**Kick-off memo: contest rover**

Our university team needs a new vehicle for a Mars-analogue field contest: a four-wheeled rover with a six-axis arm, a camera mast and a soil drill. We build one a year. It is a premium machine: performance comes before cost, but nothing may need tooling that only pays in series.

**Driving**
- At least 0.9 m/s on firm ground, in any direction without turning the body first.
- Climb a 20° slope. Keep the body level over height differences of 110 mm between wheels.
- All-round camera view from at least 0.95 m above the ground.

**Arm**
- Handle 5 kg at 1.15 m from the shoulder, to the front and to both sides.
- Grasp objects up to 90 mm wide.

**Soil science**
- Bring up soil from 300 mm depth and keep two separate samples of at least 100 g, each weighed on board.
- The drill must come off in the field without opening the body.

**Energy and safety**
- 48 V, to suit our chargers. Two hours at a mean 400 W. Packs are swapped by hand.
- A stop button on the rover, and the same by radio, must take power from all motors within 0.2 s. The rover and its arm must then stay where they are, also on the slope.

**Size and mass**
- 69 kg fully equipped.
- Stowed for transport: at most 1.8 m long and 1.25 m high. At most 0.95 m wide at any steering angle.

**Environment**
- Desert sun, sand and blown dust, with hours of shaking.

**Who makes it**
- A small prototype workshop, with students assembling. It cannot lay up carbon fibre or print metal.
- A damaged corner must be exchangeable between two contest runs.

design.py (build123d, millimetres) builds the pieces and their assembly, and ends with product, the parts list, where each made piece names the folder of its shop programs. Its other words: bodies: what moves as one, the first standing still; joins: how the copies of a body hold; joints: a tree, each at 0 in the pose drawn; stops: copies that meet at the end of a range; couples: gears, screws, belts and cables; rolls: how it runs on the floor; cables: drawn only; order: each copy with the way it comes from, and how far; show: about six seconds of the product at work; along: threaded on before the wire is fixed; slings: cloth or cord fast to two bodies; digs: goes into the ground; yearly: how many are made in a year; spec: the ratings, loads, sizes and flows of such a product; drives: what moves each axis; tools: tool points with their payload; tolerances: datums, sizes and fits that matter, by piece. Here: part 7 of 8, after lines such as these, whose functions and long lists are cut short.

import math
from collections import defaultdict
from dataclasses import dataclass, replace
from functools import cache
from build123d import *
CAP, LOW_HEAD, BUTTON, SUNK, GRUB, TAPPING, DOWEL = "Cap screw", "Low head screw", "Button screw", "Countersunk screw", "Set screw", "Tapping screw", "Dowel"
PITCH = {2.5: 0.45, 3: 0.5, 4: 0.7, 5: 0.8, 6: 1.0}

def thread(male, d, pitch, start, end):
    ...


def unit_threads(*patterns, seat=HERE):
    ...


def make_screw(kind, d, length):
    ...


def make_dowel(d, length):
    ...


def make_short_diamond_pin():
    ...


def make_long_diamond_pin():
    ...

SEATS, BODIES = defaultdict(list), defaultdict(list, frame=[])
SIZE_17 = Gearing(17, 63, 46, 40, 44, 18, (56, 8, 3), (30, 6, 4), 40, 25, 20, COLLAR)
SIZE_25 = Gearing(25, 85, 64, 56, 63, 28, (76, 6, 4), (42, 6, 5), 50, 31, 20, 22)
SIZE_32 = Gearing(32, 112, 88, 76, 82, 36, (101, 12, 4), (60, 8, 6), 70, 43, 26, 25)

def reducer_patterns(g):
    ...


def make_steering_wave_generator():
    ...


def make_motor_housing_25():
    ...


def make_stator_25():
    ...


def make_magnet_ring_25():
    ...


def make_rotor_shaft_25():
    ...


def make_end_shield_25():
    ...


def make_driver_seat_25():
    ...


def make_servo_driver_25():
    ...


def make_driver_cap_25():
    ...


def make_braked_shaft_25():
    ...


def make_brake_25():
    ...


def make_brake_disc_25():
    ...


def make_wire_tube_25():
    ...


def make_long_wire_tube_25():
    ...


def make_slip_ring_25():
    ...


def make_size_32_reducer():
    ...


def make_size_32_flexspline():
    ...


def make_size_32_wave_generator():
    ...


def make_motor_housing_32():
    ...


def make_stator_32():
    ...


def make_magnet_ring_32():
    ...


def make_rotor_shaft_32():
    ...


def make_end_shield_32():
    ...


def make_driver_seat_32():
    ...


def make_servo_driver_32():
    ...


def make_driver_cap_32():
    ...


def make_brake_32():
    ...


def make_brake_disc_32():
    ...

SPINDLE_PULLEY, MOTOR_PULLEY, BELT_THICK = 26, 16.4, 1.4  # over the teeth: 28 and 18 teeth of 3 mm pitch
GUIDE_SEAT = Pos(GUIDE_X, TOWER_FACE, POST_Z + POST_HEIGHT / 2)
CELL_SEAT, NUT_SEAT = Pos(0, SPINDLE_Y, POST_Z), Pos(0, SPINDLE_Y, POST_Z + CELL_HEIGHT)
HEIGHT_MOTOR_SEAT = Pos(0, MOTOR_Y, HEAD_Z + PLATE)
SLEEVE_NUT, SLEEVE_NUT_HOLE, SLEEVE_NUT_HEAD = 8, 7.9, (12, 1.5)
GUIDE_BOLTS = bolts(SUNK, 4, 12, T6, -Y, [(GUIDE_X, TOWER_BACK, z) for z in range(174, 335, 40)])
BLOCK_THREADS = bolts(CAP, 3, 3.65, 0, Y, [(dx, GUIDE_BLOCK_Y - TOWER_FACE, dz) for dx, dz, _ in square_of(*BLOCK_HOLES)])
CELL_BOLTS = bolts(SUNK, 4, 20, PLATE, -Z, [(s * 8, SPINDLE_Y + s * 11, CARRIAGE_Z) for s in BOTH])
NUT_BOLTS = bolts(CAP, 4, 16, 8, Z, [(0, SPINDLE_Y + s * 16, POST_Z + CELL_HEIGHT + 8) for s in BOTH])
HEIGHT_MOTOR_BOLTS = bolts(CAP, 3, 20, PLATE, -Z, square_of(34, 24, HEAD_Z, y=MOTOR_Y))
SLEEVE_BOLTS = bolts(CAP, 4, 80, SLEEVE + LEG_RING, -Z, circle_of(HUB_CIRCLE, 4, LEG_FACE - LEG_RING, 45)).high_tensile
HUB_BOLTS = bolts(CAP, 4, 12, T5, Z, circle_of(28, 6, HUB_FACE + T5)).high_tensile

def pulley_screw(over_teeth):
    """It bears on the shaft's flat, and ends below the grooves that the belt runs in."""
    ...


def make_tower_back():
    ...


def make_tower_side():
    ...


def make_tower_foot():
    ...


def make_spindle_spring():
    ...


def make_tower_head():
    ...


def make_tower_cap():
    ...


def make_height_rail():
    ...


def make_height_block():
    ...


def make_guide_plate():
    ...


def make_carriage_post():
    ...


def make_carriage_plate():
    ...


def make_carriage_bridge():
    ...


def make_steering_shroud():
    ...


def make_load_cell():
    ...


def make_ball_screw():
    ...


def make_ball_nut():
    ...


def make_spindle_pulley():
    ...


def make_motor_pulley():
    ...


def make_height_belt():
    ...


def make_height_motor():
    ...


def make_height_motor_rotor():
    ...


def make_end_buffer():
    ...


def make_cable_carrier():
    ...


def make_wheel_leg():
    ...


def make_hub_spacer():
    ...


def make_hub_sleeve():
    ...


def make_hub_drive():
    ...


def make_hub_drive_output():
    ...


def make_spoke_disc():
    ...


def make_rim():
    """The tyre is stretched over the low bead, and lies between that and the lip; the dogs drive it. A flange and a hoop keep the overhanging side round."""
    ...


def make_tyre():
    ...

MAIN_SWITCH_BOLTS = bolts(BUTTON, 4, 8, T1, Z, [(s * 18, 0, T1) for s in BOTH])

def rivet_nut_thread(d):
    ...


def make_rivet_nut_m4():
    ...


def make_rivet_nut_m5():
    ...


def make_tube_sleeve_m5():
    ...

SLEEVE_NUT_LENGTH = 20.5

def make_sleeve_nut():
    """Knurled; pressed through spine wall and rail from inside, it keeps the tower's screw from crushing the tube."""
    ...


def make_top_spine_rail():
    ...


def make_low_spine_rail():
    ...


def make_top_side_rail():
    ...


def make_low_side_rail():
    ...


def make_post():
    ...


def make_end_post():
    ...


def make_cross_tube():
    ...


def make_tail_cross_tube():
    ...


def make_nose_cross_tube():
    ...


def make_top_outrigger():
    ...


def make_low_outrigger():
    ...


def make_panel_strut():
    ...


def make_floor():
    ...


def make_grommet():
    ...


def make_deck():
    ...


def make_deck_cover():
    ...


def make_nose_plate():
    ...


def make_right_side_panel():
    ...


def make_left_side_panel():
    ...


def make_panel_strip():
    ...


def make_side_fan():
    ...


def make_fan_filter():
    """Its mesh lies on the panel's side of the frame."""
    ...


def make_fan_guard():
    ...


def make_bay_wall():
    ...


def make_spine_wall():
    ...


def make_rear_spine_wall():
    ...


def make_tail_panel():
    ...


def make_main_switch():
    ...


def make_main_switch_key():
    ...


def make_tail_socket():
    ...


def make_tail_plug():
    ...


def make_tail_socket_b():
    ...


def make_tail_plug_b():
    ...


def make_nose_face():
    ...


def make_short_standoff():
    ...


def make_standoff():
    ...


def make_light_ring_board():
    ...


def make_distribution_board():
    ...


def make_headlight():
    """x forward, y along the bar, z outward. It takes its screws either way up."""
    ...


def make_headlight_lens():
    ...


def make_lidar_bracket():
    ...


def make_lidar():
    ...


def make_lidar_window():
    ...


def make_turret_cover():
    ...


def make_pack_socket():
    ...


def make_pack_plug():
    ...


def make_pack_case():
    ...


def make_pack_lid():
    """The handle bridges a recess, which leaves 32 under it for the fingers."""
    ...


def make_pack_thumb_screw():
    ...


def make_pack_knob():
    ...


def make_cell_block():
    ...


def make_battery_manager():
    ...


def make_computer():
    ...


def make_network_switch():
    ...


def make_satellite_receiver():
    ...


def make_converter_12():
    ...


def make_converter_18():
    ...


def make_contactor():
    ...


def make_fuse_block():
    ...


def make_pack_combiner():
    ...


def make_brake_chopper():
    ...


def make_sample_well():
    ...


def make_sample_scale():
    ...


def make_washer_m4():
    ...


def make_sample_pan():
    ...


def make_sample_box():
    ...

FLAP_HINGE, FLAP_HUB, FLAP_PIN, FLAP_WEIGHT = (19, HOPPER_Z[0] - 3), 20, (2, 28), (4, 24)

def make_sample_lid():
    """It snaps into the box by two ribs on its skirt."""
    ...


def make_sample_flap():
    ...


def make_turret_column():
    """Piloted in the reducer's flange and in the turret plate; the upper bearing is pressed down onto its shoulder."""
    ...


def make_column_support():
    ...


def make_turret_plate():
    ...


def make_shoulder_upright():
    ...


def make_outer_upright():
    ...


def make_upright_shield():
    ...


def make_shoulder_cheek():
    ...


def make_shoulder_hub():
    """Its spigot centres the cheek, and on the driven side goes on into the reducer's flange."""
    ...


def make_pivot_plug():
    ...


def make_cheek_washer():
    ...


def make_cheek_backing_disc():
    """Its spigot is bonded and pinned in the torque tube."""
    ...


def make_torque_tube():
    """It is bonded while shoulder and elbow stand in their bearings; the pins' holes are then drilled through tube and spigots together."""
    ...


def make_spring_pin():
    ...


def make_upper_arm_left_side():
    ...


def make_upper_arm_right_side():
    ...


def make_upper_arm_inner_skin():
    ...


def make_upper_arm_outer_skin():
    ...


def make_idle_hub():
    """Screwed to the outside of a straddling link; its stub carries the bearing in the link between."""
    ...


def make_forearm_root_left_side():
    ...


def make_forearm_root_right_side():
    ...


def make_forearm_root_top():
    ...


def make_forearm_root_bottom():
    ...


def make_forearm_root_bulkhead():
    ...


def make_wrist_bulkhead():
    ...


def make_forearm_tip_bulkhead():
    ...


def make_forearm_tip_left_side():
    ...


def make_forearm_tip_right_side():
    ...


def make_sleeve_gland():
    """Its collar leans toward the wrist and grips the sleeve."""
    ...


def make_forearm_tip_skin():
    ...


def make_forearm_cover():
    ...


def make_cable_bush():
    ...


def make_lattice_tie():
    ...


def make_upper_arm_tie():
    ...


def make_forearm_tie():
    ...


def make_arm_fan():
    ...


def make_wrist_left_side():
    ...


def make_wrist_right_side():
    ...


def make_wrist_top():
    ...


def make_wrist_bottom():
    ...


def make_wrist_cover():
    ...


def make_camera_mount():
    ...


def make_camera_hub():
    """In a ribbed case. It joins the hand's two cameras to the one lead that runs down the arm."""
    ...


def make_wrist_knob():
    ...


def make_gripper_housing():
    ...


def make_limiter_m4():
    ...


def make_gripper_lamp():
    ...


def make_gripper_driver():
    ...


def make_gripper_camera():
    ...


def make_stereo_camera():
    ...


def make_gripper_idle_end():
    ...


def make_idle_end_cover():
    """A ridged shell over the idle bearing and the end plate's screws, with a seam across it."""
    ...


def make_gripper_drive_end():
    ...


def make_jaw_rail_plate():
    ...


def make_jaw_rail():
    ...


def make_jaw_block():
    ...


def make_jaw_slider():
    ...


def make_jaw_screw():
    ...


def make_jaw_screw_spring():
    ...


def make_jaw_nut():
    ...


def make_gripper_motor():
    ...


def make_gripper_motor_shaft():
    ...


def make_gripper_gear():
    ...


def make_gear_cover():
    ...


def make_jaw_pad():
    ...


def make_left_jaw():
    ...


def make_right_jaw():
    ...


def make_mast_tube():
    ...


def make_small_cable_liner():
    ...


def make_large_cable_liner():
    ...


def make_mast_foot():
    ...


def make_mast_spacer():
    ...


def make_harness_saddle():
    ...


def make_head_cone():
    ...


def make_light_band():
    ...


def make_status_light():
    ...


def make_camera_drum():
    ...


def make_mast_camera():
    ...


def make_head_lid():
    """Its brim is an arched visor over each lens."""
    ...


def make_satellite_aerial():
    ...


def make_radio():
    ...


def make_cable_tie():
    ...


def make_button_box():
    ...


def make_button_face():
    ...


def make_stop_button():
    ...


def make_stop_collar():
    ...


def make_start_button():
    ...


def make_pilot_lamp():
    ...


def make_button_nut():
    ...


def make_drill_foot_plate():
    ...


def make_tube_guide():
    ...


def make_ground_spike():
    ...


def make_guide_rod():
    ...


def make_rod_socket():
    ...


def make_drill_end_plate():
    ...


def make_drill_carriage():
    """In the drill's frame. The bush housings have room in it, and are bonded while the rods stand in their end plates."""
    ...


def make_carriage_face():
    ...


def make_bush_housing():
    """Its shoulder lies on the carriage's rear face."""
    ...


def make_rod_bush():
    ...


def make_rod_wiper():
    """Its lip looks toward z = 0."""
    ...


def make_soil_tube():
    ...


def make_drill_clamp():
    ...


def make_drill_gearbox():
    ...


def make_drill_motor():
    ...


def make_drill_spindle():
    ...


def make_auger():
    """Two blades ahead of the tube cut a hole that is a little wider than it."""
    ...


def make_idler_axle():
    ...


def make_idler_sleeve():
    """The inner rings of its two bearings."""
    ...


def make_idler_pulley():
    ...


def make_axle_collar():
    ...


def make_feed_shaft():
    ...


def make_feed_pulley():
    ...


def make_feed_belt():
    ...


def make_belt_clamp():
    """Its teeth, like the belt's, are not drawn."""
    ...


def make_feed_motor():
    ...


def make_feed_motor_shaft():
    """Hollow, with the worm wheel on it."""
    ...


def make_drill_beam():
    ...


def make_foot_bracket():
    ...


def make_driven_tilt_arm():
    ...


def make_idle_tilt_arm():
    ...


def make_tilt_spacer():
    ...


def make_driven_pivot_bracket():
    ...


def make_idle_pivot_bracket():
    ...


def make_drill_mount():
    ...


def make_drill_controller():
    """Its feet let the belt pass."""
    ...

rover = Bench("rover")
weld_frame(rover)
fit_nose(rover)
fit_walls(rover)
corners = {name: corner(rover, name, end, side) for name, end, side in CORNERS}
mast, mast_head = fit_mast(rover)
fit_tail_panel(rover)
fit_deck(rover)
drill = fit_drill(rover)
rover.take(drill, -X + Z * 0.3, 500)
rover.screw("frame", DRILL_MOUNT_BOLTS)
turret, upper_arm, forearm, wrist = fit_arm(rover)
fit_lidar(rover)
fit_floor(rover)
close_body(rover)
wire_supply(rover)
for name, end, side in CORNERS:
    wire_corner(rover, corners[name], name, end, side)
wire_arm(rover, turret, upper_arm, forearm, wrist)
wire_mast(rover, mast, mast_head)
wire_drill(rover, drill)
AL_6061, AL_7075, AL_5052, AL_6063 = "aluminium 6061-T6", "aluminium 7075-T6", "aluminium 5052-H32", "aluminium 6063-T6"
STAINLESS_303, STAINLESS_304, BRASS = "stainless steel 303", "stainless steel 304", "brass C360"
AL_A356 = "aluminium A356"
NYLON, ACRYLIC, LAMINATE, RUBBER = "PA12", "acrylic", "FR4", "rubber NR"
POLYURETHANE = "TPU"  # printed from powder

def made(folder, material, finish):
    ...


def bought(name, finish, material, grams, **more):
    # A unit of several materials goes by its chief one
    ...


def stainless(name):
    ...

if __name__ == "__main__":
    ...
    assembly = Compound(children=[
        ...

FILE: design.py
        *[seat * make_steering_wave_generator() for seat in SEATS["Steering wave generator"]],  # Steering wave generator
        *[seat * make_motor_housing_25() for seat in SEATS["Motor housing 25"]],  # Motor housing 25
        *[seat * make_stator_25() for seat in SEATS["Stator 25"]],  # Stator 25
        *[seat * make_magnet_ring_25() for seat in SEATS["Magnet ring 25"]],  # Magnet ring 25
        *[seat * make_rotor_shaft_25() for seat in SEATS["Rotor shaft 25"]],  # Rotor shaft 25
        *[seat * make_end_shield_25() for seat in SEATS["End shield 25"]],  # End shield 25
        *[seat * make_driver_seat_25() for seat in SEATS["Driver seat 25"]],  # Driver seat 25
        *[seat * make_servo_driver_25() for seat in SEATS["Servo driver 25"]],  # Servo driver 25
        *[seat * make_driver_cap_25() for seat in SEATS["Driver cap 25"]],  # Driver cap 25
        *[seat * make_braked_shaft_25() for seat in SEATS["Braked shaft 25"]],  # Braked shaft 25
        *[seat * make_brake_25() for seat in SEATS["Brake 25"]],  # Brake 25
        *[seat * make_brake_disc_25() for seat in SEATS["Brake disc 25"]],  # Brake disc 25
        *[seat * make_wire_tube_25() for seat in SEATS["Wire tube 25"]],  # Wire tube 25
        *[seat * make_long_wire_tube_25() for seat in SEATS["Long wire tube 25"]],  # Long wire tube 25
        *[seat * make_slip_ring_25() for seat in SEATS["Slip ring 25"]],  # Slip ring 25
        *[seat * make_size_32_reducer() for seat in SEATS["Size 32 reducer"]],  # Size 32 reducer
        *[seat * make_size_32_flexspline() for seat in SEATS["Size 32 flexspline"]],  # Size 32 flexspline
        *[seat * make_size_32_wave_generator() for seat in SEATS["Size 32 wave generator"]],  # Size 32 wave generator
        *[seat * make_motor_housing_32() for seat in SEATS["Motor housing 32"]],  # Motor housing 32
        *[seat * make_stator_32() for seat in SEATS["Stator 32"]],  # Stator 32
        *[seat * make_magnet_ring_32() for seat in SEATS["Magnet ring 32"]],  # Magnet ring 32
        *[seat * make_rotor_shaft_32() for seat in SEATS["Rotor shaft 32"]],  # Rotor shaft 32
        *[seat * make_end_shield_32() for seat in SEATS["End shield 32"]],  # End shield 32
        *[seat * make_driver_seat_32() for seat in SEATS["Driver seat 32"]],  # Driver seat 32
        *[seat * make_servo_driver_32() for seat in SEATS["Servo driver 32"]],  # Servo driver 32
        *[seat * make_driver_cap_32() for seat in SEATS["Driver cap 32"]],  # Driver cap 32
        *[seat * make_brake_32() for seat in SEATS["Brake 32"]],  # Brake 32
        *[seat * make_brake_disc_32() for seat in SEATS["Brake disc 32"]],  # Brake disc 32
        *[seat * make_tower_back() for seat in SEATS["Tower back"]],  # Tower back
        *[seat * make_tower_side() for seat in SEATS["Tower side"]],  # Tower side
        *[seat * make_tower_foot() for seat in SEATS["Tower foot"]],  # Tower foot
        *[seat * make_spindle_spring() for seat in SEATS["Spindle spring"]],  # Spindle spring
        *[seat * make_tower_head() for seat in SEATS["Tower head"]],  # Tower head
        *[seat * make_tower_cap() for seat in SEATS["Tower cap"]],  # Tower cap
        *[seat * make_height_rail() for seat in SEATS["Height rail"]],  # Height rail
        *[seat * make_height_block() for seat in SEATS["Height block"]],  # Height block
        *[seat * make_guide_plate() for seat in SEATS["Guide plate"]],  # Guide plate
        *[seat * make_carriage_post() for seat in SEATS["Carriage post"]],  # Carriage post
        *[seat * make_carriage_plate() for seat in SEATS["Carriage plate"]],  # Carriage plate
        *[seat * make_carriage_bridge() for seat in SEATS["Carriage bridge"]],  # Carriage bridge
        *[seat * make_steering_shroud() for seat in SEATS["Steering shroud"]],  # Steering shroud
        *[seat * make_load_cell() for seat in SEATS["Load cell"]],  # Load cell
        *[seat * make_ball_screw() for seat in SEATS["Ball screw"]],  # Ball screw
        *[seat * make_ball_nut() for seat in SEATS["Ball nut"]],  # Ball nut
        *[seat * make_spindle_pulley() for seat in SEATS["Spindle pulley"]],  # Spindle pulley
        *[seat * make_motor_pulley() for seat in SEATS["Motor pulley"]],  # Motor pulley
        *[seat * make_height_belt() for seat in SEATS["Height belt"]],  # Height belt
        *[seat * make_height_motor() for seat in SEATS["Height motor"]],  # Height motor
        *[seat * make_height_motor_rotor() for seat in SEATS["Height motor rotor"]],  # Height motor rotor
        *[seat * make_end_buffer() for seat in SEATS["End buffer"]],  # End buffer
        *[seat * make_cable_carrier() for seat in SEATS["Cable carrier"]],  # Cable carrier
        *[seat * make_wheel_leg() for seat in SEATS["Wheel leg"]],  # Wheel leg
        *[seat * make_hub_spacer() for seat in SEATS["Hub spacer"]],  # Hub spacer
        *[seat * make_hub_sleeve() for seat in SEATS["Hub sleeve"]],  # Hub sleeve
        *[seat * make_hub_drive() for seat in SEATS["Hub drive"]],  # Hub drive
        *[seat * make_hub_drive_output() for seat in SEATS["Hub drive output"]],  # Hub drive output
        *[seat * make_spoke_disc() for seat in SEATS["Spoke disc"]],  # Spoke disc
        *[seat * make_rim() for seat in SEATS["Rim"]],  # Rim
        *[seat * make_tyre() for seat in SEATS["Tyre"]],  # Tyre
        *[seat * make_rivet_nut_m4() for seat in SEATS["Rivet nut M4"]],  # Rivet nut M4
        *[seat * make_rivet_nut_m5() for seat in SEATS["Rivet nut M5"]],  # Rivet nut M5
        *[seat * make_tube_sleeve_m5() for seat in SEATS["Tube sleeve M5"]],  # Tube sleeve M5
        *[seat * make_sleeve_nut() for seat in SEATS["Sleeve nut"]],  # Sleeve nut
        *[seat * make_top_spine_rail() for seat in SEATS["Top spine rail"]],  # Top spine rail
        *[seat * make_low_spine_rail() for seat in SEATS["Low spine rail"]],  # Low spine rail
        *[seat * make_top_side_rail() for seat in SEATS["Top side rail"]],  # Top side rail
        *[seat * make_low_side_rail() for seat in SEATS["Low side rail"]],  # Low side rail
        *[seat * make_post() for seat in SEATS["Post"]],  # Post
        *[seat * make_end_post() for seat in SEATS["End post"]],  # End post
        *[seat * make_cross_tube() for seat in SEATS["Cross tube"]],  # Cross tube
        *[seat * make_tail_cross_tube() for seat in SEATS["Tail cross tube"]],  # Tail cross tube
        *[seat * make_nose_cross_tube() for seat in SEATS["Nose cross tube"]],  # Nose cross tube
        *[seat * make_top_outrigger() for seat in SEATS["Top outrigger"]],  # Top outrigger
        *[seat * make_low_outrigger() for seat in SEATS["Low outrigger"]],  # Low outrigger
        *[seat * make_panel_strut() for seat in SEATS["Panel strut"]],  # Panel strut
        *[seat * make_floor() for seat in SEATS["Floor"]],  # Floor
        *[seat * make_grommet() for seat in SEATS["Grommet"]],  # Grommet
        *[seat * make_deck() for seat in SEATS["Deck"]],  # Deck
        *[seat * make_deck_cover() for seat in SEATS["Deck cover"]],  # Deck cover
        *[seat * make_nose_plate() for seat in SEATS["Nose plate"]],  # Nose plate
        *[seat * make_right_side_panel() for seat in SEATS["Right side panel"]],  # Right side panel
        *[seat * make_left_side_panel() for seat in SEATS["Left side panel"]],  # Left side panel
        *[seat * make_panel_strip() for seat in SEATS["Panel strip"]],  # Panel strip
        *[seat * make_side_fan() for seat in SEATS["Side fan"]],  # Side fan
        *[seat * make_fan_filter() for seat in SEATS["Fan filter"]],  # Fan filter
        *[seat * make_fan_guard() for seat in SEATS["Fan guard"]],  # Fan guard
        *[seat * make_bay_wall() for seat in SEATS["Bay wall"]],  # Bay wall
        *[seat * make_spine_wall() for seat in SEATS["Spine wall"]],  # Spine wall
        *[seat * make_rear_spine_wall() for seat in SEATS["Rear spine wall"]],  # Rear spine wall
        *[seat * make_tail_panel() for seat in SEATS["Tail panel"]],  # Tail panel
        *[seat * make_main_switch() for seat in SEATS["Main switch"]],  # Main switch
        *[seat * make_main_switch_key() for seat in SEATS["Main switch key"]],  # Main switch key
        *[seat * make_tail_socket() for seat in SEATS["Tail socket"]],  # Tail socket
        *[seat * make_tail_plug() for seat in SEATS["Tail plug"]],  # Tail plug
        *[seat * make_tail_socket_b() for seat in SEATS["Tail socket B"]],  # Tail socket B
        *[seat * make_tail_plug_b() for seat in SEATS["Tail plug B"]],  # Tail plug B
        *[seat * make_nose_face() for seat in SEATS["Nose face"]],  # Nose face
        *[seat * make_short_standoff() for seat in SEATS["Standoff M3x6"]],  # Standoff M3x6
        *[seat * make_standoff() for seat in SEATS["Standoff M3x8"]],  # Standoff M3x8
        *[seat * make_light_ring_board() for seat in SEATS["Light ring board"]],  # Light ring board
        *[seat * make_distribution_board() for seat in SEATS["Distribution board"]],  # Distribution board
        *[seat * make_headlight() for seat in SEATS["Headlight"]],  # Headlight
        *[seat * make_headlight_lens() for seat in SEATS["Headlight lens"]],  # Headlight lens
        *[seat * make_lidar_bracket() for seat in SEATS["Lidar bracket"]],  # Lidar bracket
        *[seat * make_lidar() for seat in SEATS["Lidar"]],  # Lidar
        *[seat * make_lidar_window() for seat in SEATS["Lidar window"]],  # Lidar window
        *[seat * make_turret_cover() for seat in SEATS["Turret cover"]],  # Turret cover
        *[seat * make_pack_socket() for seat in SEATS["Pack socket"]],  # Pack socket
        *[seat * make_pack_plug() for seat in SEATS["Pack plug"]],  # Pack plug
        *[seat * make_pack_case() for seat in SEATS["Pack case"]],  # Pack case
        *[seat * make_pack_lid() for seat in SEATS["Pack lid"]],  # Pack lid
        *[seat * make_pack_thumb_screw() for seat in SEATS["Pack thumb screw"]],  # Pack thumb screw
        *[seat * make_pack_knob() for seat in SEATS["Pack knob"]],  # Pack knob
        *[seat * make_cell_block() for seat in SEATS["Cell block"]],  # Cell block
        *[seat * make_battery_manager() for seat in SEATS["Battery manager"]],  # Battery manager
        *[seat * make_computer() for seat in SEATS["Computer"]],  # Computer
        *[seat * make_network_switch() for seat in SEATS["Network switch"]],  # Network switch
        *[seat * make_satellite_receiver() for seat in SEATS["Satellite receiver"]],  # Satellite receiver
        *[seat * make_converter_12() for seat in SEATS["Converter 12 V"]],  # Converter 12 V
        *[seat * make_converter_18() for seat in SEATS["Converter 18 V"]],  # Converter 18 V
        *[seat * make_contactor() for seat in SEATS["Contactor"]],  # Contactor
        *[seat * make_fuse_block() for seat in SEATS["Fuse block"]],  # Fuse block
        *[seat * make_pack_combiner() for seat in SEATS["Pack combiner"]],  # Pack combiner
        *[seat * make_brake_chopper() for seat in SEATS["Brake chopper"]],  # Brake chopper
        *[seat * make_sample_well() for seat in SEATS["Sample well"]],  # Sample well
        *[seat * make_sample_scale() for seat in SEATS["Sample scale"]],  # Sample scale
        *[seat * make_washer_m4() for seat in SEATS["Washer M4"]],  # Washer M4
        *[seat * make_sample_pan() for seat in SEATS["Sample pan"]],  # Sample pan
        *[seat * make_sample_box() for seat in SEATS["Sample box"]],  # Sample box
        *[seat * make_sample_lid() for seat in SEATS["Sample lid"]],  # Sample lid
        *[seat * make_sample_flap() for seat in SEATS["Sample flap"]],  # Sample flap
        *[seat * make_dowel(*FLAP_WEIGHT) for seat in SEATS["Flap weight"]],  # Flap weight
        *[seat * make_turret_column() for seat in SEATS["Turret column"]],  # Turret column
        *[seat * make_column_support() for seat in SEATS["Column support"]],  # Column support
        *[seat * make_turret_plate() for seat in SEATS["Turret plate"]],  # Turret plate
        *[seat * make_shoulder_upright() for seat in SEATS["Shoulder upright"]],  # Shoulder upright
        *[seat * make_outer_upright() for seat in SEATS["Outer upright"]],  # Outer upright
        *[seat * make_upright_shield() for seat in SEATS["Upright shield"]],  # Upright shield
        *[seat * make_shoulder_cheek() for seat in SEATS["Shoulder cheek"]],  # Shoulder cheek
        *[seat * make_shoulder_hub() for seat in SEATS["Shoulder hub"]],  # Shoulder hub
        *[seat * make_pivot_plug() for seat in SEATS["Pivot plug"]],  # Pivot plug
        *[seat * make_cheek_washer() for seat in SEATS["Cheek washer"]],  # Cheek washer
        *[seat * make_cheek_backing_disc() for seat in SEATS["Cheek backing disc"]],  # Cheek backing disc
        *[seat * make_torque_tube() for seat in SEATS["Torque tube"]],  # Torque tube
        *[seat * make_spring_pin() for seat in SEATS["Spring pin 6x45"]],  # Spring pin 6x45
        *[seat * make_upper_arm_left_side() for seat in SEATS["Upper arm left side"]],  # Upper arm left side
        *[seat * make_upper_arm_right_side() for seat in SEATS["Upper arm right side"]],  # Upper arm right side
        *[seat * make_upper_arm_inner_skin() for seat in SEATS["Upper arm inner skin"]],  # Upper arm inner skin
        *[seat * make_upper_arm_outer_skin() for seat in SEATS["Upper arm outer skin"]],  # Upper arm outer skin
        *[seat * make_idle_hub() for seat in SEATS["Idle hub"]],  # Idle hub
        *[seat * make_forearm_root_left_side() for seat in SEATS["Forearm root left side"]],  # Forearm root left side
        *[seat * make_forearm_root_right_side() for seat in SEATS["Forearm root right side"]],  # Forearm root right side
        *[seat * make_forearm_root_top() for seat in SEATS["Forearm root top"]],  # Forearm root top
        *[seat * make_forearm_root_bottom() for seat in SEATS["Forearm root bottom"]],  # Forearm root bottom
        *[seat * make_forearm_root_bulkhead() for seat in SEATS["Forearm root bulkhead"]],  # Forearm root bulkhead
        *[seat * make_wrist_bulkhead() for seat in SEATS["Wrist bulkhead"]],  # Wrist bulkhead
        *[seat * make_forearm_tip_bulkhead() for seat in SEATS["Forearm tip bulkhead"]],  # Forearm tip bulkhead
        *[seat * make_forearm_tip_left_side() for seat in SEATS["Forearm tip left side"]],  # Forearm tip left side
        *[seat * make_forearm_tip_right_side() for seat in SEATS["Forearm tip right side"]],  # Forearm tip right side
        *[seat * make_forearm_tip_skin() for seat in SEATS["Forearm tip skin"]],  # Forearm tip skin
        *[seat * make_forearm_cover() for seat in SEATS["Forearm cover"]],  # Forearm cover
        *[seat * make_sleeve_gland() for seat in SEATS["Sleeve gland"]],  # Sleeve gland
        *[seat * make_cable_bush() for seat in SEATS["Cable bush"]],  # Cable bush
        *[seat * make_upper_arm_tie() for seat in SEATS["Upper arm tie"]],  # Upper arm tie
        *[seat * make_forearm_tie() for seat in SEATS["Forearm tie"]],  # Forearm tie
        *[seat * make_lattice_tie() for seat in SEATS["Lattice tie"]],  # Lattice tie
        *[seat * make_arm_fan() for seat in SEATS["Arm fan"]],  # Arm fan
        *[seat * make_wrist_left_side() for seat in SEATS["Wrist left side"]],  # Wrist left side
        *[seat * make_wrist_right_side() for seat in SEATS["Wrist right side"]],  # Wrist right side
        *[seat * make_wrist_top() for seat in SEATS["Wrist top"]],  # Wrist top
        *[seat * make_wrist_bottom() for seat in SEATS["Wrist bottom"]],  # Wrist bottom
        *[seat * make_wrist_cover() for seat in SEATS["Wrist cover"]],  # Wrist cover
        *[seat * make_camera_mount() for seat in SEATS["Camera mount"]],  # Camera mount
        *[seat * make_camera_hub() for seat in SEATS["Camera hub"]],  # Camera hub
        *[seat * make_wrist_knob() for seat in SEATS["Wrist knob"]],  # Wrist knob
        *[seat * make_stereo_camera() for seat in SEATS["Stereo camera"]],  # Stereo camera
        *[seat * make_gripper_housing() for seat in SEATS["Gripper housing"]],  # Gripper housing
        *[seat * make_limiter_m4() for seat in SEATS["Limiter M4"]],  # Limiter M4
        *[seat * make_short_diamond_pin() for seat in SEATS["Short diamond pin"]],  # Short diamond pin
        *[seat * make_long_diamond_pin() for seat in SEATS["Long diamond pin"]],  # Long diamond pin
        *[seat * make_gripper_lamp() for seat in SEATS["Gripper lamp"]],  # Gripper lamp
        *[seat * make_gripper_driver() for seat in SEATS["Gripper driver"]],  # Gripper driver
        *[seat * make_gripper_camera() for seat in SEATS["Gripper camera"]],  # Gripper camera
        *[seat * make_gripper_idle_end() for seat in SEATS["Gripper idle end"]],  # Gripper idle end
        *[seat * make_gripper_drive_end() for seat in SEATS["Gripper drive end"]],  # Gripper drive end
        *[seat * make_jaw_rail_plate() for seat in SEATS["Jaw rail plate"]],  # Jaw rail plate
        *[seat * make_jaw_rail() for seat in SEATS["Jaw rail"]],  # Jaw rail
        *[seat * make_jaw_block() for seat in SEATS["Jaw block"]],  # Jaw block
        *[seat * make_jaw_slider() for seat in SEATS["Jaw slider"]],  # Jaw slider
        *[seat * make_jaw_screw() for seat in SEATS["Jaw screw"]],  # Jaw screw
        *[seat * make_jaw_screw_spring() for seat in SEATS["Jaw screw spring"]],  # Jaw screw spring
        *[seat * make_jaw_nut() for seat in SEATS["Jaw nut"]],  # Jaw nut
        *[seat * make_gripper_motor() for seat in SEATS["Gripper motor"]],  # Gripper motor
        *[seat * make_gripper_motor_shaft() for seat in SEATS["Gripper motor shaft"]],  # Gripper motor shaft
        *[seat * make_gripper_gear() for seat in SEATS["Gripper gear"]],  # Gripper gear
        *[seat * make_gear_cover() for seat in SEATS["Gear cover"]],  # Gear cover
        *[seat * make_idle_end_cover() for seat in SEATS["Idle end cover"]],  # Idle end cover
        *[seat * make_jaw_pad() for seat in SEATS["Jaw pad"]],  # Jaw pad
        *[seat * make_left_jaw() for seat in SEATS["Left jaw"]],  # Left jaw
        *[seat * make_right_jaw() for seat in SEATS["Right jaw"]],  # Right jaw
        *[seat * make_mast_tube() for seat in SEATS["Mast tube"]],  # Mast tube
        *[seat * make_small_cable_liner() for seat in SEATS["Small cable liner"]],  # Small cable liner
        *[seat * make_large_cable_liner() for seat in SEATS["Large cable liner"]],  # Large cable liner
        *[seat * make_mast_foot() for seat in SEATS["Mast foot"]],  # Mast foot
        *[seat * make_mast_spacer() for seat in SEATS["Mast spacer"]],  # Mast spacer
        *[seat * make_harness_saddle() for seat in SEATS["Harness saddle"]],  # Harness saddle
        *[seat * make_head_cone() for seat in SEATS["Head cone"]],  # Head cone
        *[seat * make_light_band() for seat in SEATS["Light band"]],  # Light band
        *[seat * make_status_light() for seat in SEATS["Status light"]],  # Status light
        *[seat * make_camera_drum() for seat in SEATS["Camera drum"]],  # Camera drum
        *[seat * make_mast_camera() for seat in SEATS["Mast camera"]],  # Mast camera
        *[seat * make_head_lid() for seat in SEATS["Head lid"]],  # Head lid

        *[seat * make_satellite_aerial() for seat in SEATS["Satellite aerial"]],  # Satellite aerial
        *[seat * make_radio() for seat in SEATS["Radio"]],  # Radio
        *[seat * make_cable_tie() for seat in SEATS["Cable tie"]],  # Cable tie
        *[seat * make_button_box() for seat in SEATS["Button box"]],  # Button box
        *[seat * make_button_face() for seat in SEATS["Button face"]],  # Button face
        *[seat * make_stop_button() for seat in SEATS["Stop button"]],  # Stop button
        *[seat * make_stop_collar() for seat in SEATS["Stop collar"]],  # Stop collar
        *[seat * make_start_button() for seat in SEATS["Start button"]],  # Start button
        *[seat * make_pilot_lamp() for seat in SEATS["Pilot lamp"]],  # Pilot lamp
        *[seat * make_button_nut() for seat in SEATS["Button nut"]],  # Button nut
        *[seat * make_drill_foot_plate() for seat in SEATS["Drill foot plate"]],  # Drill foot plate
        *[seat * make_tube_guide() for seat in SEATS["Tube guide"]],  # Tube guide
        *[seat * make_ground_spike() for seat in SEATS["Ground spike"]],  # Ground spike
        *[seat * make_guide_rod() for seat in SEATS["Guide rod"]],  # Guide rod
        *[seat * make_rod_socket() for seat in SEATS["Rod socket"]],  # Rod socket
        *[seat * make_drill_end_plate() for seat in SEATS["Drill end plate"]],  # Drill end plate
        *[seat * make_drill_carriage() for seat in SEATS["Drill carriage"]],  # Drill carriage
        *[seat * make_carriage_face() for seat in SEATS["Carriage face"]],  # Carriage face
        *[seat * make_rod_bush() for seat in SEATS["Rod bush"]],  # Rod bush
        *[seat * make_bush_housing() for seat in SEATS["Bush housing"]],  # Bush housing
        *[seat * make_rod_wiper() for seat in SEATS["Rod wiper"]],  # Rod wiper
        *[seat * make_soil_tube() for seat in SEATS["Soil tube"]],  # Soil tube
        *[seat * make_drill_clamp() for seat in SEATS["Drill clamp"]],  # Drill clamp
        *[seat * make_drill_gearbox() for seat in SEATS["Drill gearbox"]],  # Drill gearbox
        *[seat * make_drill_motor() for seat in SEATS["Drill motor"]],  # Drill motor
        *[seat * make_drill_spindle() for seat in SEATS["Drill spindle"]],  # Drill spindle
        *[seat * make_auger() for seat in SEATS["Auger"]],  # Auger
        *[seat * make_idler_axle() for seat in SEATS["Idler axle"]],  # Idler axle
        *[seat * make_idler_sleeve() for seat in SEATS["Idler sleeve"]],  # Idler sleeve
        *[seat * make_idler_pulley() for seat in SEATS["Idler pulley"]],  # Idler pulley
        *[seat * make_axle_collar() for seat in SEATS["Axle collar"]],  # Axle collar
        *[seat * make_feed_shaft() for seat in SEATS["Feed shaft"]],  # Feed shaft
        *[seat * make_feed_pulley() for seat in SEATS["Feed pulley"]],  # Feed pulley
        *[seat * make_feed_belt() for seat in SEATS["Feed belt"]],  # Feed belt
        *[seat * make_belt_clamp() for seat in SEATS["Belt clamp"]],  # Belt clamp
        *[seat * make_feed_motor() for seat in SEATS["Feed motor"]],  # Feed motor
        *[seat * make_feed_motor_shaft() for seat in SEATS["Feed motor shaft"]],  # Feed motor shaft
        *[seat * make_drill_beam() for seat in SEATS["Drill beam"]],  # Drill beam
        *[seat * make_foot_bracket() for seat in SEATS["Foot bracket"]],  # Foot bracket
        *[seat * make_driven_tilt_arm() for seat in SEATS["Driven tilt arm"]],  # Driven tilt arm
        *[seat * make_idle_tilt_arm() for seat in SEATS["Idle tilt arm"]],  # Idle tilt arm
        *[seat * make_tilt_spacer() for seat in SEATS["Tilt spacer"]],  # Tilt spacer
        *[seat * make_driven_pivot_bracket() for seat in SEATS["Driven pivot bracket"]],  # Driven pivot bracket
        *[seat * make_idle_pivot_bracket() for seat in SEATS["Idle pivot bracket"]],  # Idle pivot bracket
        *[seat * make_drill_mount() for seat in SEATS["Drill mount"]],  # Drill mount
        *[seat * make_drill_controller() for seat in SEATS["Drill controller"]],  # Drill controller
        *[seat * make_screw(BUTTON, 3, 6) for seat in SEATS["Button screw M3x6, thread lock"]],  # Button screw M3x6, thread lock
        *[seat * make_screw(BUTTON, 3, 8) for seat in SEATS["Button screw M3x8, thread lock"]],  # Button screw M3x8, thread lock
        *[seat * make_screw(BUTTON, 3, 10) for seat in SEATS["Button screw M3x10, thread lock"]],  # Button screw M3x10, thread lock
        *[seat * make_screw(BUTTON, 3, 30) for seat in SEATS["Button screw M3x30, thread lock"]],  # Button screw M3x30, thread lock
        *[seat * make_screw(BUTTON, 4, 8) for seat in SEATS["Button screw M4x8, thread lock"]],  # Button screw M4x8, thread lock
        *[seat * make_screw(BUTTON, 4, 10) for seat in SEATS["Button screw M4x10, thread lock"]],  # Button screw M4x10, thread lock
        *[seat * make_screw(BUTTON, 4, 12) for seat in SEATS["Button screw M4x12 10.9, thread lock"]],  # Button screw M4x12 10.9, thread lock
        *[seat * make_screw(BUTTON, 4, 12) for seat in SEATS["Button screw M4x12, thread lock"]],  # Button screw M4x12, thread lock
        *[seat * make_screw(BUTTON, 4, 16) for seat in SEATS["Button screw M4x16, thread lock"]],  # Button screw M4x16, thread lock
        *[seat * make_screw(BUTTON, 4, 35) for seat in SEATS["Button screw M4x35, thread lock"]],  # Button screw M4x35, thread lock
        *[seat * make_screw(BUTTON, 5, 12) for seat in SEATS["Button screw M5x12, thread lock"]],  # Button screw M5x12, thread lock
        *[seat * make_screw(BUTTON, 5, 16) for seat in SEATS["Button screw M5x16, thread lock"]],  # Button screw M5x16, thread lock
        *[seat * make_screw(BUTTON, 5, 20) for seat in SEATS["Button screw M5x20 10.9, thread lock"]],  # Button screw M5x20 10.9, thread lock
        *[seat * make_screw(BUTTON, 5, 20) for seat in SEATS["Button screw M5x20, thread lock"]],  # Button screw M5x20, thread lock
        *[seat * make_screw(BUTTON, 6, 20) for seat in SEATS["Button screw M6x20 10.9, thread lock"]],  # Button screw M6x20 10.9, thread lock
        *[seat * make_screw(CAP, 2.5, 20) for seat in SEATS["Cap screw M2.5x20, thread lock"]],  # Cap screw M2.5x20, thread lock
        *[seat * make_screw(CAP, 2.5, 30) for seat in SEATS["Cap screw M2.5x30, thread lock"]],  # Cap screw M2.5x30, thread lock
        *[seat * make_screw(LOW_HEAD, 5, 20) for seat in SEATS["Low head screw M5x20 10.9, thread lock"]],  # Low head screw M5x20 10.9, thread lock
        *[seat * make_screw(CAP, 3, 8) for seat in SEATS["Cap screw M3x8, thread lock"]],  # Cap screw M3x8, thread lock
        *[seat * make_screw(CAP, 3, 10) for seat in SEATS["Cap screw M3x10 12.9, thread lock"]],  # Cap screw M3x10 12.9, thread lock
        *[seat * make_screw(CAP, 3, 10) for seat in SEATS["Cap screw M3x10, thread lock"]],  # Cap screw M3x10, thread lock
        *[seat * make_screw(CAP, 3, 16) for seat in SEATS["Cap screw M3x16, thread lock"]],  # Cap screw M3x16, thread lock
        *[seat * make_screw(CAP, 3, 20) for seat in SEATS["Cap screw M3x20 12.9, thread lock"]],  # Cap screw M3x20 12.9, thread lock
        *[seat * make_screw(CAP, 3, 20) for seat in SEATS["Cap screw M3x20, thread lock"]],  # Cap screw M3x20, thread lock
        *[seat * make_screw(CAP, 4, 8) for seat in SEATS["Cap screw M4x8, thread lock"]],  # Cap screw M4x8, thread lock
        *[seat * make_screw(CAP, 4, 10) for seat in SEATS["Cap screw M4x10 12.9, thread lock"]],  # Cap screw M4x10 12.9, thread lock
        *[seat * make_screw(CAP, 4, 10) for seat in SEATS["Cap screw M4x10, thread lock"]],  # Cap screw M4x10, thread lock
        *[seat * make_screw(CAP, 4, 12) for seat in SEATS["Cap screw M4x12 12.9, thread lock"]],  # Cap screw M4x12 12.9, thread lock
        *[seat * make_screw(CAP, 4, 16) for seat in SEATS["Cap screw M4x16 12.9, thread lock"]],  # Cap screw M4x16 12.9, thread lock
        *[seat * make_screw(CAP, 4, 16) for seat in SEATS["Cap screw M4x16, thread lock"]],  # Cap screw M4x16, thread lock
        *[seat * make_screw(CAP, 4, 20) for seat in SEATS["Cap screw M4x20 12.9, thread lock"]],  # Cap screw M4x20 12.9, thread lock
        *[seat * make_screw(CAP, 4, 20) for seat in SEATS["Cap screw M4x20, thread lock"]],  # Cap screw M4x20, thread lock
        *[seat * make_screw(CAP, 4, 30) for seat in SEATS["Cap screw M4x30, thread lock"]],  # Cap screw M4x30, thread lock
        *[seat * make_screw(CAP, 4, 35) for seat in SEATS["Cap screw M4x35 12.9, thread lock"]],  # Cap screw M4x35 12.9, thread lock
        *[seat * make_screw(CAP, 4, 45) for seat in SEATS["Cap screw M4x45, thread lock"]],  # Cap screw M4x45, thread lock
        *[seat * make_screw(CAP, 4, 50) for seat in SEATS["Cap screw M4x50 12.9, thread lock"]],  # Cap screw M4x50 12.9, thread lock
        *[seat * make_screw(CAP, 4, 80) for seat in SEATS["Cap screw M4x80 12.9, thread lock"]],  # Cap screw M4x80 12.9, thread lock
        *[seat * make_screw(CAP, 5, 12) for seat in SEATS["Cap screw M5x12 12.9, thread lock"]],  # Cap screw M5x12 12.9, thread lock
        *[seat * make_screw(CAP, 5, 16) for seat in SEATS["Cap screw M5x16 12.9, thread lock"]],  # Cap screw M5x16 12.9, thread lock
        *[seat * make_screw(CAP, 5, 16) for seat in SEATS["Cap screw M5x16, thread lock"]],  # Cap screw M5x16, thread lock
        *[seat * make_screw(CAP, 5, 25) for seat in SEATS["Cap screw M5x25, thread lock"]],  # Cap screw M5x25, thread lock
        *[seat * make_screw(CAP, 5, 65) for seat in SEATS["Cap screw M5x65 12.9, thread lock"]],  # Cap screw M5x65 12.9, thread lock
        *[seat * make_screw(CAP, 5, 80) for seat in SEATS["Cap screw M5x80, thread lock"]],  # Cap screw M5x80, thread lock
        *[seat * make_screw(SUNK, 3, 10) for seat in SEATS["Countersunk screw M3x10 10.9, thread lock"]],  # Countersunk screw M3x10 10.9, thread lock
        *[seat * make_screw(SUNK, 3, 10) for seat in SEATS["Countersunk screw M3x10, thread lock"]],  # Countersunk screw M3x10, thread lock
        *[seat * make_screw(SUNK, 3, 16) for seat in SEATS["Countersunk screw M3x16 10.9, thread lock"]],  # Countersunk screw M3x16 10.9, thread lock
        *[seat * make_screw(SUNK, 4, 8) for seat in SEATS["Countersunk screw M4x8, thread lock"]],  # Countersunk screw M4x8, thread lock
        *[seat * make_screw(SUNK, 4, 12) for seat in SEATS["Countersunk screw M4x12 10.9, thread lock"]],  # Countersunk screw M4x12 10.9, thread lock
        *[seat * make_screw(SUNK, 4, 12) for seat in SEATS["Countersunk screw M4x12, thread lock"]],  # Countersunk screw M4x12, thread lock
        *[seat * make_screw(SUNK, 4, 16) for seat in SEATS["Countersunk screw M4x16 10.9, thread lock"]],  # Countersunk screw M4x16 10.9, thread lock
        *[seat * make_screw(SUNK, 4, 16) for seat in SEATS["Countersunk screw M4x16, thread lock"]],  # Countersunk screw M4x16, thread lock
        *[seat * make_screw(SUNK, 4, 20) for seat in SEATS["Countersunk screw M4x20, thread lock"]],  # Countersunk screw M4x20, thread lock
        *[seat * make_screw(SUNK, 5, 20) for seat in SEATS["Countersunk screw M5x20 10.9, thread lock"]],  # Countersunk screw M5x20 10.9, thread lock
        *[seat * make_screw(SUNK, 5, 20) for seat in SEATS["Countersunk screw M5x20, thread lock"]],  # Countersunk screw M5x20, thread lock
        *[seat * make_screw(SUNK, 5, 25) for seat in SEATS["Countersunk screw M5x25, thread lock"]],  # Countersunk screw M5x25, thread lock
        *[seat * make_screw(SUNK, 6, 14) for seat in SEATS["Countersunk screw M6x14, thread lock"]],  # Countersunk screw M6x14, thread lock
        *[seat * make_screw(SUNK, 6, 20) for seat in SEATS["Countersunk screw M6x20 10.9, thread lock"]],  # Countersunk screw M6x20 10.9, thread lock
        *[seat * make_screw(GRUB, 3, 4) for seat in SEATS["Set screw M3x4, thread lock"]],  # Set screw M3x4, thread lock
        *[seat * make_screw(GRUB, 4, 3) for seat in SEATS["Set screw M4x3, thread lock"]],  # Set screw M4x3, thread lock
        *[seat * make_screw(GRUB, 4, 4) for seat in SEATS["Set screw M4x4, thread lock"]],  # Set screw M4x4, thread lock
        *[seat * make_screw(GRUB, 4, 5) for seat in SEATS["Set screw M4x5, thread lock"]],  # Set screw M4x5, thread lock
        *[seat * make_screw(GRUB, 4, 8) for seat in SEATS["Set screw M4x8, thread lock"]],  # Set screw M4x8, thread lock
        *[seat * make_screw(TAPPING, 2.9, 9.5) for seat in SEATS["Tapping screw 2.9x9.5"]],  # Tapping screw 2.9x9.5
        *[seat * make_screw(TAPPING, 2.9, 13) for seat in SEATS["Tapping screw 2.9x13"]],  # Tapping screw 2.9x13
        *[seat * make_screw(TAPPING, 3.5, 13) for seat in SEATS["Tapping screw 3.5x13"]],  # Tapping screw 3.5x13
        *[seat * make_screw(TAPPING, 3.5, 16) for seat in SEATS["Tapping screw 3.5x16"]],  # Tapping screw 3.5x16
        *[seat * make_screw(TAPPING, 3.5, 32) for seat in SEATS["Tapping screw 3.5x32"]],  # Tapping screw 3.5x32
        *[seat * make_screw(TAPPING, 3.5, 45) for seat in SEATS["Tapping screw 3.5x45"]],  # Tapping screw 3.5x45
    ])

product = {
    "name": "FRoST four-wheeled contest rover with six-axis arm and soil drill",
    "yearly": 1,
    "pieces": {
        "Bearing 608 inner": bought("ball bearing 608-2RS, 8 x 22 x 7", "steel", "bearing steel 100Cr6", 3),
        "Bearing 608 outer": bought("ball bearing 608-2RS, 8 x 22 x 7", "steel", "bearing steel 100Cr6", 9),
        "Bearing 686 inner": bought("flanged ball bearing F686-2RS, 6 x 13 x 5", "steel", "bearing steel 100Cr6", 0.8),
        "Bearing 686 outer": bought("flanged ball bearing F686-2RS, 6 x 13 x 5", "steel", "bearing steel 100Cr6", 2.2),
        "Bearing 6802 inner": bought("ball bearing 6802-2RS, 15 x 24 x 5", "steel", "bearing steel 100Cr6", 2.5),
        "Bearing 6802 outer": bought("ball bearing 6802-2RS, 15 x 24 x 5", "steel", "bearing steel 100Cr6", 4.5),
        "Bearing F6802 inner": bought("flanged ball bearing F6802-2RS, 15 x 24 x 5", "steel", "bearing steel 100Cr6", 2.5),
        "Bearing F6802 outer": bought("flanged ball bearing F6802-2RS, 15 x 24 x 5", "steel", "bearing steel 100Cr6", 5.5),
        "Bearing 6811 inner": bought("ball bearing 6811-2RS, 55 x 72 x 9", "steel", "bearing steel 100Cr6", 30),
        "Bearing 6811 outer": bought("ball bearing 6811-2RS, 55 x 72 x 9", "steel", "bearing steel 100Cr6", 53),
        "Thrust bearing inner": bought("double-row angular contact ball bearing 30/8-2RS, 8 x 22 x 11", "steel", "bearing steel 100Cr6", 6),
        "Thrust bearing outer": bought("double-row angular contact ball bearing 30/8-2RS, 8 x 22 x 11", "steel", "bearing steel 100Cr6", 14),
        "Nut M3": {"bought": "ISO4032 M3"},
        "Nut M4": {"bought": "ISO4032 M4"},
        "Nut M5": {"bought": "ISO4032 M5"},
        "Nut M6": {"bought": "ISO4035 M6"},
        "Large washer M3": bought("large washer ISO 7093 M3", "steel", "stainless steel 304", 0.35),
        "Large washer M5": bought("large washer ISO 7093 M5", "steel", "stainless steel 304", 1.2),
        "Washer M5": {"bought": "ISO7089 M5"},
        "Dowel 4x10": {"bought": "ISO2338 4x10"},
        "Dowel 4x16": {"bought": "ISO2338 4x16"},
        "Dowel 4x24": {"bought": "ISO2338 4x24"},
        "Dowel 2x28": stainless("ISO2338 2x28"),
        "Dowel 8x18": {"bought": "ISO2338 8x18"},
        "Slip ring rotor": bought("capsule slip ring 22 mm, 48 V 10 A with CAN and two USB ways", "black plastic", "PBT-GF30", 12),
        "Encoder ring": bought("magnetic ring of a multi-turn absolute encoder, 15 x 23", "black plastic", "steel C45", 4),
        "Tube seal": bought("rotary lip seal 3/8 x 1/2 x 3/32 inch", "black rubber", "rubber NBR", 0.2),
        "Seal plug": bought("sealing plug for a 1/2 inch bore", "black rubber", "rubber NBR", 0.4),
        "Flexspline plug": bought("sealing plug for a 3/8 inch bore", "black rubber", "rubber NBR", 0.5),
        "Size 17 reducer": bought("strain wave reducer size 17, 100:1, flat unit with crossed roller bearing and lip seal", "steel", "alloy steel 42CrMo4", 250, threads=unit_threads(*reducer_patterns(SIZE_17))),
        "Size 17 flexspline": bought("strain wave reducer size 17, 100:1, flat unit with crossed roller bearing and lip seal", "steel", "alloy steel 42CrMo4", 140, threads=unit_threads(SIZE_17.output_bolts(0, 10))),
        "Size 17 wave generator": bought("strain wave reducer size 17, 100:1, flat unit with crossed roller bearing and lip seal", "steel", "bearing steel 100Cr6", 60),
        "Motor housing 17": made("motor_housing_17", AL_6061, "#1f7fc4 anodised aluminium"),
        "Stator 17": bought("frameless motor 40 mm, 48 V, 0.35 N m", "copper", "copper", 95),
        "Magnet ring 17": bought("frameless motor 40 mm, 48 V, 0.35 N m", "steel", "steel C45", 35),
        "Rotor shaft 17": made("rotor_shaft_17", STAINLESS_303, "steel"),
        "End shield 17": made("end_shield_17", AL_6061, "aluminium"),
        "Driver seat 17": made("driver_seat_17", NYLON, "white plastic"),
        "Servo driver 17": bought("ring servo driver 49 mm, 48 V 6 A, CAN, with absolute encoder, brake output, 12 V output and three keyed sockets", "#1d6b3c plastic", "FR4", 12),
        "Driver cap 17": made("driver_cap_17", NYLON, "black plastic"),
        "Brake 17": bought("spring-applied brake 24 V, 0.4 N m", "steel", "mild steel S235", 68),
        "Brake disc 17": bought("spring-applied brake 24 V, 0.4 N m", "blackened steel", "mild steel S235", 12),
        "Wire tube 17": made("wire_tube_17", STAINLESS_304, "steel"),
        "Slip ring 17": bought("capsule slip ring 22 mm, 48 V 10 A with CAN and two USB ways", "black plastic", "PBT-GF30", 20),
        "Size 25 reducer": bought("strain wave reducer size 25, 160:1, flat unit with crossed roller bearing and lip seal", "steel", "alloy steel 42CrMo4", 680, threads=unit_threads(*reducer_patterns(SIZE_25))),
        "Size 25 flexspline": bought("strain wave reducer size 25, 160:1, flat unit with crossed roller bearing and lip seal", "steel", "alloy steel 42CrMo4", 380, threads=unit_threads(SIZE_25.output_bolts(0, 10))),
        "Size 25 wave generator": bought("strain wave reducer size 25, 160:1, flat unit with crossed roller bearing and lip seal", "steel", "bearing steel 100Cr6", 140),
        "Steering reducer": bought("strain wave reducer size 25, 50:1, flat unit with crossed roller bearing and lip seal", "steel", "alloy steel 42CrMo4", 680, threads=unit_threads(*reducer_patterns(SIZE_25))),
        "Steering flexspline": bought("strain wave reducer size 25, 50:1, flat unit with crossed roller bearing and lip seal", "steel", "alloy steel 42CrMo4", 380, threads=unit_threads(SIZE_25.output_bolts(0, 10))),
        "Steering wave generator": bought("strain wave reducer size 25, 50:1, flat unit with crossed roller bearing and lip seal", "steel", "bearing steel 100Cr6", 140),
        "Motor housing 25": made("motor_housing_25", AL_6061, "#1f2023 anodised aluminium"),
        "Stator 25": bought("frameless motor 50 mm, 48 V, 0.6 N m", "copper", "copper", 135),
        "Magnet ring 25": bought("frameless motor 50 mm, 48 V, 0.6 N m", "steel", "steel C45", 55),
        "Rotor shaft 25": made("rotor_shaft_25", STAINLESS_303, "steel"),
        "End shield 25": made("end_shield_25", AL_6061, "aluminium"),
        "Driver seat 25": made("driver_seat_25", NYLON, "white plastic"),
        "Servo driver 25": bought("ring servo driver 60 mm, 48 V 12 A, CAN, with absolute encoder, brake output, 12 V output and three keyed sockets", "#1d6b3c plastic", "FR4", 18),
        "Driver cap 25": made("driver_cap_25", NYLON, "black plastic"),
        "Braked shaft 25": made("braked_shaft_25", STAINLESS_303, "steel"),
        "Brake 25": bought("spring-applied brake 24 V, 1 N m", "steel", "mild steel S235", 110),
        "Brake disc 25": bought("spring-applied brake 24 V, 1 N m", "blackened steel", "mild steel S235", 20),
        "Wire tube 25": made("wire_tube_25", STAINLESS_304, "steel"),
        "Long wire tube 25": made("long_wire_tube_25", STAINLESS_304, "steel"),
        "Slip ring 25": bought("capsule slip ring 22 mm, 48 V 10 A with CAN and two USB ways", "black plastic", "PBT-GF30", 20),
        "Size 32 reducer": bought("strain wave reducer size 32, 160:1, flat unit with crossed roller bearing and lip seal", "blackened steel", "alloy steel 42CrMo4", 1400),
        "Size 32 flexspline": bought("strain wave reducer size 32, 160:1, flat unit with crossed roller bearing and lip seal", "steel", "alloy steel 42CrMo4", 730, threads=unit_threads(SIZE_32.output_bolts(0, 10))),
        "Size 32 wave generator": bought("strain wave reducer size 32, 160:1, flat unit with crossed roller bearing and lip seal", "steel", "bearing steel 100Cr6", 270),
        "Motor housing 32": made("motor_housing_32", AL_6061, "aluminium"),
        "Stator 32": bought("frameless motor 70 mm, 48 V, 1.25 N m", "copper", "copper", 300),
        "Magnet ring 32": bought("frameless motor 70 mm, 48 V, 1.25 N m", "steel", "steel C45", 130),
        "Rotor shaft 32": made("rotor_shaft_32", STAINLESS_303, "steel"),
        "End shield 32": made("end_shield_32", AL_6061, "aluminium"),
        "Driver seat 32": made("driver_seat_32", NYLON, "white plastic"),
        "Servo driver 32": bought("ring servo driver 80 mm, 48 V 20 A, CAN, with absolute encoder, brake output, 12 V output and three keyed sockets", "#1d6b3c plastic", "FR4", 30),
        "Driver cap 32": made("driver_cap_32", NYLON, "black plastic"),
        "Brake 32": bought("spring-applied brake 24 V, 2 N m", "steel", "mild steel S235", 200),
        "Brake disc 32": bought("spring-applied brake 24 V, 2 N m", "blackened steel", "mild steel S235", 35),
        "Tower back": made("tower_back", AL_6061, "aluminium"),
        "Tower side": made("tower_side", AL_6061, "aluminium"),
        "Tower foot": made("tower_foot", AL_6061, "aluminium"),
        "Spindle spring": bought("nested wave spring for a 608 bearing, 21.7 x 18 x 0.3, 5 turns, 2.85 free, 130 N at 2", "steel", "stainless spring steel 301", 1.3, flexible=True),
        "Tower head": made("tower_head", AL_6061, "aluminium"),
        "Tower cap": made("tower_cap", AL_6061, "aluminium"),
        "Height rail": bought("profile rail MGN15 x 220, tapped from below, with two blocks MGN15C with built-in wipers", "steel", "bearing steel 100Cr6", 233, threads=unit_threads(GUIDE_BOLTS, seat=GUIDE_SEAT)),
        "Height block": bought("profile rail MGN15 x 220, tapped from below, with two blocks MGN15C with built-in wipers", "steel", "bearing steel 100Cr6", 59, threads=unit_threads(BLOCK_THREADS)),
        "Guide plate": made("guide_plate", AL_7075, "aluminium"),
        "Carriage post": made("carriage_post", AL_6061, "#1f2023 anodised aluminium"),
        "Carriage plate": made("carriage_plate", AL_6061, "aluminium"),
        "Carriage bridge": made("carriage_bridge", AL_6061, "aluminium"),
        "Steering shroud": made("steering_shroud", NYLON, "black plastic"),
        "Load cell": bought("through-hole load cell 2 kN with amplifier", "steel", "aluminium 7075-T6", 45, threads=unit_threads(CELL_BOLTS, NUT_BOLTS, seat=CELL_SEAT)),
        "Ball screw": bought("ball screw 12 x 4 with flange nut with built-in wipers, ends machined, with a flat", "steel", "bearing steel 100Cr6", 190),
        "Ball nut": bought("ball screw 12 x 4 with flange nut with built-in wipers, ends machined, with a flat", "steel", "bearing steel 100Cr6", 95),
        "Spindle pulley": bought("toothed pulley 3M, 28 teeth, bore 8", "aluminium", "aluminium 6061-T6", 17, threads=unit_threads(pulley_screw(SPINDLE_PULLEY))),
        "Motor pulley": bought("toothed pulley 3M, 18 teeth, bore 8, one flange", "aluminium", "aluminium 6061-T6", 7, threads=unit_threads(pulley_screw(MOTOR_PULLEY))),
        "Height belt": bought("toothed belt 3M, 3 mm pitch, 165 x 9", "black rubber", "rubber CR", 4),
        "Height motor": bought("pancake servo motor 58 mm, 48 V 0.4 N m, with encoder, CAN driver and 0.5 N m brake", "blackened steel", "aluminium 6061-T6", 210, threads=unit_threads(HEIGHT_MOTOR_BOLTS, seat=HEIGHT_MOTOR_SEAT)),
        "Height motor rotor": bought("pancake servo motor 58 mm, 48 V 0.4 N m, with encoder, CAN driver and 0.5 N m brake", "steel", "steel C45", 90),
        "End buffer": bought("steel stop post 10 x 20 with a 2 mm polyurethane pad, 90 Shore A, and M4 stud", "blackened steel", "steel C45", 11, threads=[thread(True, 4, PITCH[4], (0, 0, 0), (0, 0, -7))]),
        "Cable carrier": bought("energy chain 30 x 15, 23 links with end brackets", "black plastic", "PA6", 90, flexible=True),
        "Wheel leg": made("wheel_leg", AL_A356, "#8d9296 paint"),
        "Hub spacer": bought("spacer 7 x 4.3 x 60", "aluminium", "aluminium 7075-T6", 4),
        "Hub sleeve": made("hub_sleeve", NYLON, "black plastic"),
        "Hub drive": bought("sealed planetary wheel actuator 98 mm, 48 V, 9:1, 9 N m, with encoder, CAN driver and 1.5 N m spring-applied brake", "blackened steel", "aluminium 6061-T6", 560, threads=unit_threads(SLEEVE_BOLTS)),
        "Hub drive output": bought("sealed planetary wheel actuator 98 mm, 48 V, 9:1, 9 N m, with encoder, CAN driver and 1.5 N m spring-applied brake", "steel", "steel C45", 110, threads=unit_threads(HUB_BOLTS)),
        "Spoke disc": made("spoke_disc", AL_7075, "#9a9a9a paint"),
        "Rim": made("rim", NYLON, "#3a3a3e plastic"),
        "Tyre": made("tyre", POLYURETHANE, "#242527 rubber"),
        "Rivet nut M4": bought("blind rivet nut M4, knurled, small countersunk head, grip 0.5 to 3", "zinc steel", "mild steel S235", 1, threads=rivet_nut_thread(4), set=True),
        "Rivet nut M5": bought("blind rivet nut M5, knurled, small countersunk head, grip 0.5 to 3", "zinc steel", "mild steel S235", 1.5, threads=rivet_nut_thread(5), set=True),
        "Tube sleeve M5": bought("spacer 8 x 5.3 x 19", "aluminium", "aluminium 6061-T6", 1.4),
        "Sleeve nut": bought("flanged sleeve nut M5, 8 x 20.5, knurled", "steel", "stainless steel 303", 6, threads=[thread(False, 5, PITCH[5], (0, 0, -SLEEVE_NUT_LENGTH), (0, 0, SLEEVE_NUT_HEAD[1]))]),
        "Top spine rail": made("top_spine_rail", AL_6063, "aluminium"),
        "Low spine rail": made("low_spine_rail", AL_6063, "aluminium"),
        "Top side rail": made("top_side_rail", AL_6063, "aluminium"),
        "Low side rail": made("low_side_rail", AL_6063, "aluminium"),
        "Post": made("post", AL_6063, "aluminium"),
        "End post": made("end_post", AL_6063, "aluminium"),
        "Cross tube": made("cross_tube", AL_6063, "aluminium"),
        "Tail cross tube": made("tail_cross_tube", AL_6063, "aluminium"),
        "Nose cross tube": made("nose_cross_tube", AL_6063, "aluminium"),
        "Top outrigger": made("top_outrigger", AL_6063, "aluminium"),
        "Low outrigger": made("low_outrigger", AL_6063, "aluminium"),
        "Panel strut": made("panel_strut", AL_6063, "aluminium"),
        "Floor": made("floor", AL_5052, "aluminium"),
        "Grommet": bought("cable grommet for a 28 mm hole in 1.5 mm sheet", "black rubber", "rubber EPDM", 3),
        "Deck": made("deck", AL_5052, "#2c2d30 powder coat"),
        "Deck cover": made("deck_cover", NYLON, "#2c2d30 plastic"),
        "Nose plate": made("nose_plate", AL_6061, "#1f2023 anodised aluminium"),
        "Right side panel": made("right_side_panel", AL_5052, "black powder coat"),
        "Left side panel": made("left_side_panel", AL_5052, "black powder coat"),
        "Panel strip": made("panel_strip", AL_5052, "#2c2d30 powder coat"),
        "Side fan": bought("fan 80 x 25, 12 V 2 W", "black plastic", "PBT-GF30", 80),
        "Fan filter": bought("dust filter for an 80 mm fan, fine nylon mesh in a frame 1.5 thick", "black plastic", "PA6", 5),
        "Fan guard": bought("wire guard for an 80 mm fan", "chrome", "mild steel S235", 18),
        "Bay wall": made("bay_wall", AL_5052, "black powder coat"),
        "Spine wall": made("spine_wall", AL_5052, "black powder coat"),
        "Rear spine wall": made("rear_spine_wall", AL_5052, "black powder coat"),
        "Tail panel": made("tail_panel", AL_5052, "black powder coat"),
        "Main switch": bought("battery isolator 48 V 100 A for a 22 mm hole, with removable key", "black plastic", "PBT-GF30", 95, threads=unit_threads(MAIN_SWITCH_BOLTS)),
